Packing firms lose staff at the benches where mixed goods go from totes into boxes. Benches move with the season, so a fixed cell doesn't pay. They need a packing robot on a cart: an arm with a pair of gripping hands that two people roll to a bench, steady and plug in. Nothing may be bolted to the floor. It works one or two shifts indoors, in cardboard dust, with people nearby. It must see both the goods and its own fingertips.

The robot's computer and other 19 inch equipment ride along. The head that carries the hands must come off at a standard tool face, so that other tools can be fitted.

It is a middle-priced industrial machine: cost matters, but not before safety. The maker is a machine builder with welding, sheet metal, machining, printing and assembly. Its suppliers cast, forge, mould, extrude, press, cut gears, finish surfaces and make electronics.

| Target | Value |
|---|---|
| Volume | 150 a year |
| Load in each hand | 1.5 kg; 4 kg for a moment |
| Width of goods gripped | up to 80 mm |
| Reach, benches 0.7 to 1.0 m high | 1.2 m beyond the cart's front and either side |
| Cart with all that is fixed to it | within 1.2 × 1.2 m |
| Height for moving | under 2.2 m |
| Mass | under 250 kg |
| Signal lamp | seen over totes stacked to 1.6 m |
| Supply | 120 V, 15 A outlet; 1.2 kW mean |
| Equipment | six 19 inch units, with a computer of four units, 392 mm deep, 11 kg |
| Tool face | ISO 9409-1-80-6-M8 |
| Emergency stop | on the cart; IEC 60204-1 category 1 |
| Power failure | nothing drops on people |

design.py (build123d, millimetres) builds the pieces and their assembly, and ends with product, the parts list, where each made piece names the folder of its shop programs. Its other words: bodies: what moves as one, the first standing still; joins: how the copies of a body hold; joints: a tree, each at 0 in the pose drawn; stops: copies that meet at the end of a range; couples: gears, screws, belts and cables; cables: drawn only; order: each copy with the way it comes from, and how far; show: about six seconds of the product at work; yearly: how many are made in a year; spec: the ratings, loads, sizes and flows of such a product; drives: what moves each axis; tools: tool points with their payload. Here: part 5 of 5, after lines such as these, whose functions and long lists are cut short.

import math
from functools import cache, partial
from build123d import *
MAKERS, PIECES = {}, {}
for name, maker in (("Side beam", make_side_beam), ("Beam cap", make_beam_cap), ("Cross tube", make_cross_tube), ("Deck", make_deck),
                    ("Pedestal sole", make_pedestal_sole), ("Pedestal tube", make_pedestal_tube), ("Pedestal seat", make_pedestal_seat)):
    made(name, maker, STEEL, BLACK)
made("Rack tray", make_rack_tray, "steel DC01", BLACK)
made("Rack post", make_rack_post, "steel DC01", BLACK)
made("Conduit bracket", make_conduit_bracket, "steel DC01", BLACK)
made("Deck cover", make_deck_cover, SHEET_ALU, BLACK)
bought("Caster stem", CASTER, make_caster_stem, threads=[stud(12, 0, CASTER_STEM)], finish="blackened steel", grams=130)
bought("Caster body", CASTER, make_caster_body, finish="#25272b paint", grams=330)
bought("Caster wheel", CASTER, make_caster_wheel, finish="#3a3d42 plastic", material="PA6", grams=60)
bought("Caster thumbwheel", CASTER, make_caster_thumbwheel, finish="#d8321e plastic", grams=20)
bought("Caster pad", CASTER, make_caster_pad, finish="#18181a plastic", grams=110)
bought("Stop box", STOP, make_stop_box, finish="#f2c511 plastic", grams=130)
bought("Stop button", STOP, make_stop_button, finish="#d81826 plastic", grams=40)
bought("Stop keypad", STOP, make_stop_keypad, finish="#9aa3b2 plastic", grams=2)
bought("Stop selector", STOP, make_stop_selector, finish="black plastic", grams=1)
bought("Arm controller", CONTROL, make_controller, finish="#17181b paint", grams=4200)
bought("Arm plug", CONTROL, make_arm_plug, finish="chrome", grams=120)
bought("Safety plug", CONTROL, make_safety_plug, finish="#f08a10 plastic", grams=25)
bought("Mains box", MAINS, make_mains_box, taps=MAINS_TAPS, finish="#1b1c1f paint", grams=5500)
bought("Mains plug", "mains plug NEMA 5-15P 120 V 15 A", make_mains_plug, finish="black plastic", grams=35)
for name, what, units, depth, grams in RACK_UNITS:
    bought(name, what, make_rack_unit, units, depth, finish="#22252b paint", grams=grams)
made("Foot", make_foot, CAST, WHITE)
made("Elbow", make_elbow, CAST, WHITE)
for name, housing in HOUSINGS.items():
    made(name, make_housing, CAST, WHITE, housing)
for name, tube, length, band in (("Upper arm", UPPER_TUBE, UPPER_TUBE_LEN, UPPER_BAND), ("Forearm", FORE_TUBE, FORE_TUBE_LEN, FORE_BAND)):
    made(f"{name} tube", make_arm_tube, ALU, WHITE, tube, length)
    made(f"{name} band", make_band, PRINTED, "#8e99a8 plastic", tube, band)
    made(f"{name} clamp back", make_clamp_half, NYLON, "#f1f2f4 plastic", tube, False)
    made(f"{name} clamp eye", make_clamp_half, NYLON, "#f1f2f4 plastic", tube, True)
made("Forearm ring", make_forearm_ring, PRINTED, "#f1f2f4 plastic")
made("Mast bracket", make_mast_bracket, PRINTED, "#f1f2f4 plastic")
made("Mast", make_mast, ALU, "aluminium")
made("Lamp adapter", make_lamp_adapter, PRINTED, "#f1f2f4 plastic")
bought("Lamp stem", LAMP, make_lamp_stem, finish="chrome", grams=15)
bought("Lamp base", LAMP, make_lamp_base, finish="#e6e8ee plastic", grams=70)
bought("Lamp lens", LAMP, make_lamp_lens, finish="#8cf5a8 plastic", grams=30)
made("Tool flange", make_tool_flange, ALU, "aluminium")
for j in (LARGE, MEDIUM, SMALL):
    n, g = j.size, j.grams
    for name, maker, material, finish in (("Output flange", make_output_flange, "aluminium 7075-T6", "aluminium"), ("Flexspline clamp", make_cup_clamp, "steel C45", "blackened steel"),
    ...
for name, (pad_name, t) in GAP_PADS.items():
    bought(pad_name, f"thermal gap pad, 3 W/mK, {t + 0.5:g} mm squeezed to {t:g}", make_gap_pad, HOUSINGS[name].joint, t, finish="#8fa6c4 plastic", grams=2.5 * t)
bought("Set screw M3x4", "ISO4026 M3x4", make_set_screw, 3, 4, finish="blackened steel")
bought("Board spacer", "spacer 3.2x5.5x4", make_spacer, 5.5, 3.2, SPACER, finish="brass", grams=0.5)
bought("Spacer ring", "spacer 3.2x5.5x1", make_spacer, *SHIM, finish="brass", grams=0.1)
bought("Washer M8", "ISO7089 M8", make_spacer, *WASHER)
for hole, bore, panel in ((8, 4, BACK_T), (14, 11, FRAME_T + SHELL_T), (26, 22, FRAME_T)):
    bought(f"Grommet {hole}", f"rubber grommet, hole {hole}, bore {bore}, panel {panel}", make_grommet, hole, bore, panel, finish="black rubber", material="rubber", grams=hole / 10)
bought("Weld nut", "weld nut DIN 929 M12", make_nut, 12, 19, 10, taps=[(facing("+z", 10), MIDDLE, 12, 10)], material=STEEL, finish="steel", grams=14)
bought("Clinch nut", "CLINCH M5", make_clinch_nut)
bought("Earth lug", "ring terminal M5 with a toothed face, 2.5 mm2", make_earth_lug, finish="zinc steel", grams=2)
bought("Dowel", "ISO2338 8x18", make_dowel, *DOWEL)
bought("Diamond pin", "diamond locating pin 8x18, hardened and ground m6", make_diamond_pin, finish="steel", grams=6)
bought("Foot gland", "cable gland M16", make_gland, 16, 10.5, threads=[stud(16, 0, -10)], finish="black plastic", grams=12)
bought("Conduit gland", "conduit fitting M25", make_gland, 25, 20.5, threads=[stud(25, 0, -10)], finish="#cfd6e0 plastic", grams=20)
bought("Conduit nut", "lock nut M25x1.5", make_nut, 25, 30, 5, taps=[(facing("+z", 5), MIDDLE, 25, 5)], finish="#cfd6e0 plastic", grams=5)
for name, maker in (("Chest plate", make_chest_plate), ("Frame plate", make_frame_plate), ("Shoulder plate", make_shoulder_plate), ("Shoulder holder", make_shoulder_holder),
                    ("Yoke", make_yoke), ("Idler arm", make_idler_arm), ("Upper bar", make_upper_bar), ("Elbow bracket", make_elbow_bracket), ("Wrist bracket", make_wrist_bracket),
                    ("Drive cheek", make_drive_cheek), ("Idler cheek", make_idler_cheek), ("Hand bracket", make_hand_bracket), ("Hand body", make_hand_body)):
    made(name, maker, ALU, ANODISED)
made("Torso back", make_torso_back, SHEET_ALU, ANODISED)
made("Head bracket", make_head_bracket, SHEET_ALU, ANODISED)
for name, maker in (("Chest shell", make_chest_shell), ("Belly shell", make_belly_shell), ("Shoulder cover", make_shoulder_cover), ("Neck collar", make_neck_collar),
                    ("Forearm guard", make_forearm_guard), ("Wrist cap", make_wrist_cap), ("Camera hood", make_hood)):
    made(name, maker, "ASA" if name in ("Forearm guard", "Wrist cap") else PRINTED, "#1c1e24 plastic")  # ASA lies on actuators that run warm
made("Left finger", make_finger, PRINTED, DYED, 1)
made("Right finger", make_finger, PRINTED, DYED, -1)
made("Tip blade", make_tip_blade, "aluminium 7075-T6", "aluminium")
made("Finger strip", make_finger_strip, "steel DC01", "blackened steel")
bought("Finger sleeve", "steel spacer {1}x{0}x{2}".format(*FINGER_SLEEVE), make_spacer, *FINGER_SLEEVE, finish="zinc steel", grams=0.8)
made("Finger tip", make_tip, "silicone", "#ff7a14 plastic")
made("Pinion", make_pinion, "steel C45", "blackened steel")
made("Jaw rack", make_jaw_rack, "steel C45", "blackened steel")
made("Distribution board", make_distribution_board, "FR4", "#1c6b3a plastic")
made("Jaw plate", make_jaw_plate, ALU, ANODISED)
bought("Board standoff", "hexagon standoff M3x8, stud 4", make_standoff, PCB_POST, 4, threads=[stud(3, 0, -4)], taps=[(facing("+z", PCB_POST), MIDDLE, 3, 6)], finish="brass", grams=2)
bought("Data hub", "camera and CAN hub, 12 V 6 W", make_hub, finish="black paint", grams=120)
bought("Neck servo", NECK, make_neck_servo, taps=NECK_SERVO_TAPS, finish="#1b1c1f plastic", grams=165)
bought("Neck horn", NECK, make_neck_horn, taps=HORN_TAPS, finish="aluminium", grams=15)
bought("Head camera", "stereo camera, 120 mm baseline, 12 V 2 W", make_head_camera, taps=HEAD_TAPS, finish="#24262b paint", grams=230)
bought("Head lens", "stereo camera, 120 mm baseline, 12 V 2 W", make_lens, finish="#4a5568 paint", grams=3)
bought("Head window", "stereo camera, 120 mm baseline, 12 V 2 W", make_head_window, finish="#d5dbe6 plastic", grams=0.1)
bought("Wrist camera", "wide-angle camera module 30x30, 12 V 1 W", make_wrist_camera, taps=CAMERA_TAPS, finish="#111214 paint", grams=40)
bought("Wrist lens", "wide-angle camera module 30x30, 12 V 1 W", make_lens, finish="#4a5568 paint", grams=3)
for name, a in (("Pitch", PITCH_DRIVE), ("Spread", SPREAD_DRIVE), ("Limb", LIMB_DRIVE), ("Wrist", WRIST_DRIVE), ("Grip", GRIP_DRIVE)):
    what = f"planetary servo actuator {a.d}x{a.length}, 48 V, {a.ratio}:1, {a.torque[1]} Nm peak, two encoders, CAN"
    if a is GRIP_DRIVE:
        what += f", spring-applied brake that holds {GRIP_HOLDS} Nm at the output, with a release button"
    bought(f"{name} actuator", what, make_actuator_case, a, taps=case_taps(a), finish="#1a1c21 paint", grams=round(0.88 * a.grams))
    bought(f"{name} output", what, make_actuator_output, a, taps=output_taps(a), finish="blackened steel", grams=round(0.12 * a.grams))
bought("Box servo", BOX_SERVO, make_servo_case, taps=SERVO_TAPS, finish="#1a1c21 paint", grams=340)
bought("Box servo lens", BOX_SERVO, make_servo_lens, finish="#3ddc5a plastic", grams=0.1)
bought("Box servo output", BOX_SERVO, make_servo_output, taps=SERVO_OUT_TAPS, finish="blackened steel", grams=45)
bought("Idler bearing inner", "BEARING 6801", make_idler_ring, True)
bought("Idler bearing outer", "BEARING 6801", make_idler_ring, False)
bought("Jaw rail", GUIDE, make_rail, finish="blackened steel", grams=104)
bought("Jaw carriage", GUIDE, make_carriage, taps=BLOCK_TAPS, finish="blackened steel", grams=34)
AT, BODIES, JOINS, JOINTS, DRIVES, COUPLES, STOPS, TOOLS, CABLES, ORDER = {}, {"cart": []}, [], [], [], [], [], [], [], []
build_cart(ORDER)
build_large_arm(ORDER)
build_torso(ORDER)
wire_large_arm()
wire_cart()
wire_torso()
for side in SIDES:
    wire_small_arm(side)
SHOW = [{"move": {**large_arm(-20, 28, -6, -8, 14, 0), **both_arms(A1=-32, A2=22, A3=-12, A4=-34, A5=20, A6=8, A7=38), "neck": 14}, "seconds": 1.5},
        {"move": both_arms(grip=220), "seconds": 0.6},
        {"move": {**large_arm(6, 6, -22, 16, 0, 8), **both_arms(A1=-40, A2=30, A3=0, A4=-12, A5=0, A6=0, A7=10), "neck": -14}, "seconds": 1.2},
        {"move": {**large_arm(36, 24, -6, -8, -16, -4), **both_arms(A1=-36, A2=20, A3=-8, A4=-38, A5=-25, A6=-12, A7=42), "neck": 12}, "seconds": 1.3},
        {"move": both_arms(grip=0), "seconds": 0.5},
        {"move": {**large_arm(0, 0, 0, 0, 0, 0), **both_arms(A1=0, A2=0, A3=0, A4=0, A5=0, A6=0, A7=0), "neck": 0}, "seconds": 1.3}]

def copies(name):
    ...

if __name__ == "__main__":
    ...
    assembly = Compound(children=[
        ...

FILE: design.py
        *copies("Cable bush 16"),  # Cable bush 16
        *copies("Cap screw M10x25"),  # Cap screw M10x25
        *copies("Circular spline 40"),  # Circular spline 40
        *copies("Cap screw M6x35"),  # Cap screw M6x35
        *copies("Motor carrier 40"),  # Motor carrier 40
        *copies("Rotor bearing inner 40"),  # Rotor bearing inner 40
        *copies("Rotor bearing outer 40"),  # Rotor bearing outer 40
        *copies("Stator 40"),  # Stator 40
        *copies("Rotor shaft 40"),  # Rotor shaft 40
        *copies("Rotor 40"),  # Rotor 40
        *copies("Tube seal 20"),  # Tube seal 20
        *copies("Tube bearing inner 20"),  # Tube bearing inner 20
        *copies("Tube bearing outer 20"),  # Tube bearing outer 20
        *copies("Wave generator 40"),  # Wave generator 40
        *copies("Wave spring 55"),  # Wave spring 55
        *copies("End shield 40"),  # End shield 40
        *copies("Cap screw M3x16"),  # Cap screw M3x16
        *copies("Board post 40"),  # Board post 40
        *copies("Cap screw M4x90"),  # Cap screw M4x90
        *copies("Brake body 40"),  # Brake body 40
        *copies("Brake disc 40"),  # Brake disc 40
        *copies("Cap screw M3x20"),  # Cap screw M3x20
        *copies("Motor encoder ring 40"),  # Motor encoder ring 40
        *copies("Encoder board 40"),  # Encoder board 40
        *copies("Output encoder ring 40"),  # Output encoder ring 40
        *copies("Set screw M3x4"),  # Set screw M3x4
        *copies("Board spacer"),  # Board spacer
        *copies("Drive board 40"),  # Drive board 40
        *copies("Cap screw M3x12"),  # Cap screw M3x12
        *copies("Base housing"),  # Base housing
        *copies("Gap pad 40x3.5"),  # Gap pad 40x3.5
        *copies("Cap gasket 40"),  # Cap gasket 40
        *copies("Spacer ring"),  # Spacer ring
        *copies("Lid 40"),  # Lid 40
        *copies("Cap ring 40"),  # Cap ring 40
        *copies("Sunk screw M3x12"),  # Sunk screw M3x12
        *copies("Shoulder housing"),  # Shoulder housing
        *copies("Gap pad 40x1.5"),  # Gap pad 40x1.5
        *copies("Upper arm tube"),  # Upper arm tube
        *copies("Sunk screw M6x12"),  # Sunk screw M6x12
        *copies("Upper arm band"),  # Upper arm band
        *copies("Tool flange"),  # Tool flange
        *copies("Output flange 25"),  # Output flange 25
        *copies("Output seal 25"),  # Output seal 25
        *copies("Roller inner ring 25"),  # Roller inner ring 25
        *copies("Roller outer ring 25"),  # Roller outer ring 25
        *copies("Cap screw M5x25"),  # Cap screw M5x25
        *copies("Gear case 25"),  # Gear case 25
        *copies("Case dowel 4"),  # Case dowel 4
        *copies("Cap screw M2.5x6"),  # Cap screw M2.5x6
        *copies("Flexspline 25"),  # Flexspline 25
        *copies("Flexspline clamp 25"),  # Flexspline clamp 25
        *copies("Cable tube 25"),  # Cable tube 25
        *copies("Cable bush 12"),  # Cable bush 12
        *copies("Cap screw M6x16"),  # Cap screw M6x16
        *copies("Circular spline 25"),  # Circular spline 25
        *copies("Cap screw M4x20"),  # Cap screw M4x20
        *copies("Motor carrier 25"),  # Motor carrier 25
        *copies("Rotor bearing inner 25"),  # Rotor bearing inner 25
        *copies("Rotor bearing outer 25"),  # Rotor bearing outer 25
        *copies("Stator 25"),  # Stator 25
        *copies("Rotor shaft 25"),  # Rotor shaft 25
        *copies("Rotor 25"),  # Rotor 25
        *copies("Tube seal 15"),  # Tube seal 15
        *copies("Tube bearing inner 15"),  # Tube bearing inner 15
        *copies("Tube bearing outer 15"),  # Tube bearing outer 15
        *copies("Wave generator 25"),  # Wave generator 25
        *copies("Wave spring 37"),  # Wave spring 37
        *copies("End shield 25"),  # End shield 25
        *copies("Board post 25"),  # Board post 25
        *copies("Cap screw M3x50"),  # Cap screw M3x50
        *copies("Brake body 25"),  # Brake body 25
        *copies("Brake disc 25"),  # Brake disc 25
        *copies("Motor encoder ring 25"),  # Motor encoder ring 25
        *copies("Encoder board 25"),  # Encoder board 25
        *copies("Output encoder ring 25"),  # Output encoder ring 25
        *copies("Drive board 25"),  # Drive board 25
        *copies("Wrist housing"),  # Wrist housing
        *copies("Cap gasket 25"),  # Cap gasket 25
        *copies("Lid 25"),  # Lid 25
        *copies("Cap ring 25"),  # Cap ring 25
        *copies("Forearm housing"),  # Forearm housing
        *copies("Elbow"),  # Elbow
        *copies("Forearm tube"),  # Forearm tube
        *copies("Sunk screw M5x12"),  # Sunk screw M5x12
        *copies("Forearm band"),  # Forearm band
        *copies("Forearm ring"),  # Forearm ring
        *copies("Output flange 32"),  # Output flange 32
        *copies("Output seal 32"),  # Output seal 32
        *copies("Roller inner ring 32"),  # Roller inner ring 32
        *copies("Roller outer ring 32"),  # Roller outer ring 32
        *copies("Cap screw M8x30"),  # Cap screw M8x30
        *copies("Gear case 32"),  # Gear case 32
        *copies("Cap screw M2.5x8"),  # Cap screw M2.5x8
        *copies("Flexspline 32"),  # Flexspline 32
        *copies("Flexspline clamp 32"),  # Flexspline clamp 32
        *copies("Cable tube 32"),  # Cable tube 32
        *copies("Circular spline 32"),  # Circular spline 32
        *copies("Cap screw M5x30"),  # Cap screw M5x30
        *copies("Motor carrier 32"),  # Motor carrier 32
        *copies("Rotor bearing inner 32"),  # Rotor bearing inner 32
        *copies("Rotor bearing outer 32"),  # Rotor bearing outer 32
        *copies("Stator 32"),  # Stator 32
        *copies("Rotor shaft 32"),  # Rotor shaft 32
        *copies("Rotor 32"),  # Rotor 32
        *copies("Wave generator 32"),  # Wave generator 32
        *copies("End shield 32"),  # End shield 32
        *copies("Board post 32"),  # Board post 32
        *copies("Cap screw M3x70"),  # Cap screw M3x70
        *copies("Brake body 32"),  # Brake body 32
        *copies("Brake disc 32"),  # Brake disc 32
        *copies("Motor encoder ring 32"),  # Motor encoder ring 32
        *copies("Encoder board 32"),  # Encoder board 32
        *copies("Output encoder ring 32"),  # Output encoder ring 32
        *copies("Drive board 32"),  # Drive board 32
        *copies("Elbow housing"),  # Elbow housing
        *copies("Cap screw M4x25"),  # Cap screw M4x25
        *copies("Gap pad 32x1.5"),  # Gap pad 32x1.5
        *copies("Cap gasket 32"),  # Cap gasket 32
        *copies("Lid 32"),  # Lid 32
        *copies("Cap ring 32"),  # Cap ring 32
        *copies("Upper arm clamp eye"),  # Upper arm clamp eye
        *copies("Upper arm clamp back"),  # Upper arm clamp back
        *copies("Tapping screw 2.9x16"),  # Tapping screw 2.9x16
        *copies("Forearm clamp eye"),  # Forearm clamp eye
        *copies("Forearm clamp back"),  # Forearm clamp back
        *copies("Mast bracket"),  # Mast bracket
        *copies("Mast"),  # Mast
        *copies("Lamp adapter"),  # Lamp adapter
        *copies("Lamp stem"),  # Lamp stem
        *copies("Lamp base"),  # Lamp base
        *copies("Lamp lens"),  # Lamp lens
        *copies("Chest plate"),  # Chest plate
        *copies("Frame plate"),  # Frame plate
        *copies("Grommet 26"),  # Grommet 26
        *copies("Cap screw M5x14"),  # Cap screw M5x14
        *copies("Shoulder plate"),  # Shoulder plate
        *copies("Shoulder cover"),  # Shoulder cover
        *copies("Pitch actuator"),  # Pitch actuator
        *copies("Pitch output"),  # Pitch output
        *copies("Cap screw M5x16"),  # Cap screw M5x16
        *copies("Shoulder holder"),  # Shoulder holder
        *copies("Spread actuator"),  # Spread actuator
        *copies("Spread output"),  # Spread output
        *copies("Sunk screw M4x12"),  # Sunk screw M4x12
        *copies("Yoke"),  # Yoke
        *copies("Box servo"),  # Box servo
        *copies("Box servo output"),  # Box servo output
        *copies("Box servo lens"),  # Box servo lens
        *copies("Cap screw M4x16"),  # Cap screw M4x16
        *copies("Cap screw M4x14"),  # Cap screw M4x14
        *copies("Idler arm"),  # Idler arm
        *copies("Idler bearing inner"),  # Idler bearing inner
        *copies("Idler bearing outer"),  # Idler bearing outer
        *copies("Upper bar"),  # Upper bar
        *copies("Limb actuator"),  # Limb actuator
        *copies("Limb output"),  # Limb output
        *copies("Elbow bracket"),  # Elbow bracket
        *copies("Forearm guard"),  # Forearm guard
        *copies("Button screw M3x8"),  # Button screw M3x8
        *copies("Sunk screw M3x16"),  # Sunk screw M3x16
        *copies("Wrist bracket"),  # Wrist bracket
        *copies("Wrist cap"),  # Wrist cap
        *copies("Cap screw M3x10"),  # Cap screw M3x10
        *copies("Drive cheek"),  # Drive cheek
        *copies("Wrist actuator"),  # Wrist actuator
        *copies("Wrist output"),  # Wrist output
        *copies("Hand bracket"),  # Hand bracket
        *copies("Grip actuator"),  # Grip actuator
        *copies("Grip output"),  # Grip output
        *copies("Sunk screw M3x10"),  # Sunk screw M3x10
        *copies("Idler cheek"),  # Idler cheek
        *copies("Pinion"),  # Pinion
        *copies("Hand body"),  # Hand body
        *copies("Jaw carriage"),  # Jaw carriage
        *copies("Jaw rail"),  # Jaw rail
        *copies("Cap screw M3x8"),  # Cap screw M3x8
        *copies("Jaw rack"),  # Jaw rack
        *copies("Jaw plate"),  # Jaw plate
        *copies("Sunk screw M3x8"),  # Sunk screw M3x8
        *copies("Left finger"),  # Left finger
        *copies("Tip blade"),  # Tip blade
        *copies("Finger tip"),  # Finger tip
        *copies("Finger sleeve"),  # Finger sleeve
        *copies("Finger strip"),  # Finger strip
        *copies("Right finger"),  # Right finger
        *copies("Camera hood"),  # Camera hood
        *copies("Wrist camera"),  # Wrist camera
        *copies("Wrist lens"),  # Wrist lens
        *copies("Grommet 14"),  # Grommet 14
        *copies("Torso back"),  # Torso back
        *copies("Board standoff"),  # Board standoff
        *copies("Distribution board"),  # Distribution board
        *copies("Cap screw M3x6"),  # Cap screw M3x6
        *copies("Data hub"),  # Data hub
        *copies("Grommet 8"),  # Grommet 8
        *copies("Button screw M4x10"),  # Button screw M4x10
        *copies("Cap screw M8x22"),  # Cap screw M8x22
        *copies("Belly shell"),  # Belly shell
        *copies("Tapping screw 2.9x13"),  # Tapping screw 2.9x13
        *copies("Chest shell"),  # Chest shell
        *copies("Neck collar"),  # Neck collar
        *copies("Neck servo"),  # Neck servo
        *copies("Neck horn"),  # Neck horn
        *copies("Cap screw M2.5x10"),  # Cap screw M2.5x10
        *copies("Head bracket"),  # Head bracket
        *copies("Head window"),  # Head window
        *copies("Head camera"),  # Head camera
        *copies("Head lens"),  # Head lens
        *copies("Cap screw M4x8"),  # Cap screw M4x8
    ])

product = {
    "name": "Ultra packing robot",
    "yearly": 150,
    "pieces": PIECES, "bodies": BODIES, "joins": JOINS, "joints": JOINTS, "drives": DRIVES, "couples": COUPLES, "stops": STOPS, "tools": TOOLS,
    # Rails
    #   120 V 15 A   wall plug > cord > mains box (breaker, filter) > outlets for arm controller, rack supply, computer and switch;
    #                moves are planned to a mean of 1.2 kW, and the breaker rides through the peaks
    #   48 V 40 A    arm controller (braking resistor, 40 A fuse) > arm plug > lower foot gland > bus through the hollow joints;
    #                each drive board makes 24 V for its brake and 5 V for its encoders
    #   24 V 2 A     arm controller > lamp lead, stop loop, and safety lead to the contactors' coils
    #   48 V 32 A    rack supply > two contactors in series > braking clamp > conduit > distribution board > 15 A fuse and suppressor for each small arm
    #   12 V 3 A     converter on the distribution board > neck servo, and data hub > three cameras by their coaxial leads
    #   earth        cord > mains box > its own screw on the deck and on the rack, whose screw seats are bare; the outlets earth each case,
    #                and the signal cable's screen bonds the arm
    # Loads
    #   J1 to J6     three phases, brake lead and encoder lead to the joint's own drive board (40, 40, 25, 15, 15, 15 A in the phases);
    #                EtherCAT and safe torque off: controller > white signal cable > upper foot gland > from board to board
    #   A1 to A7 and grippers: driver and two encoders inside each actuator, and a brake in the grippers'; one lead an arm, 48 V and CAN, from socket to socket.
    #                All eight at rated torque and full speed draw 14 A, and their drivers hold the arm to 15 A
    #   neck         driver and encoder inside the servo; its lead from the distribution board
    #   data         cameras, both CAN buses and the neck > data hub > data lead in the conduit > computer > switch > arm controller and site
    #   stop button  two NC contacts > red lead > safety relay in the controller; stop category 1 of IEC 60204-1.
    #                At once: every axis brakes to rest under power; the torso hears of it by the tool lead through J6.
    #                After 0.5 s: safe torque off and brakes on J1 to J6, and by the safety lead both contactors drop. Their break contacts put the
    #                shorting resistor across the torso's bus, also when mains fails, so the small arms, which have no brakes, sink against their motors.
    #                The grippers' brakes are set from the moment the jaws have gripped, so the goods stay held
    #   fans         inside computer, supply, mains box and controller, on their own supplies
    # Cores: 6 mm2 up to J2 and 4 mm2 on to J6, in fluoropolymer, all of which the 40 A fuse guards; 4 mm2 in the conduit; 1.5 mm2 in the small arms and for mains;
    # phases 6, 4 and 1.5 mm2. The bus cores pass the cable tubes with their crimped contacts on, and then click into their keyed housings.
    # Each lead is drawn without its plug, and the conduit with its two leads as one cable
    "cables": CABLES, "order": ORDER, "show": SHOW,
    "spec": {"grams": 195000, "volts": 120, "watts": 1200, "size": [None, None, 1930],
             "mates": [["Rack post-1", "rack 19"], ["Tool flange-1", "PCD 80"]]},
}
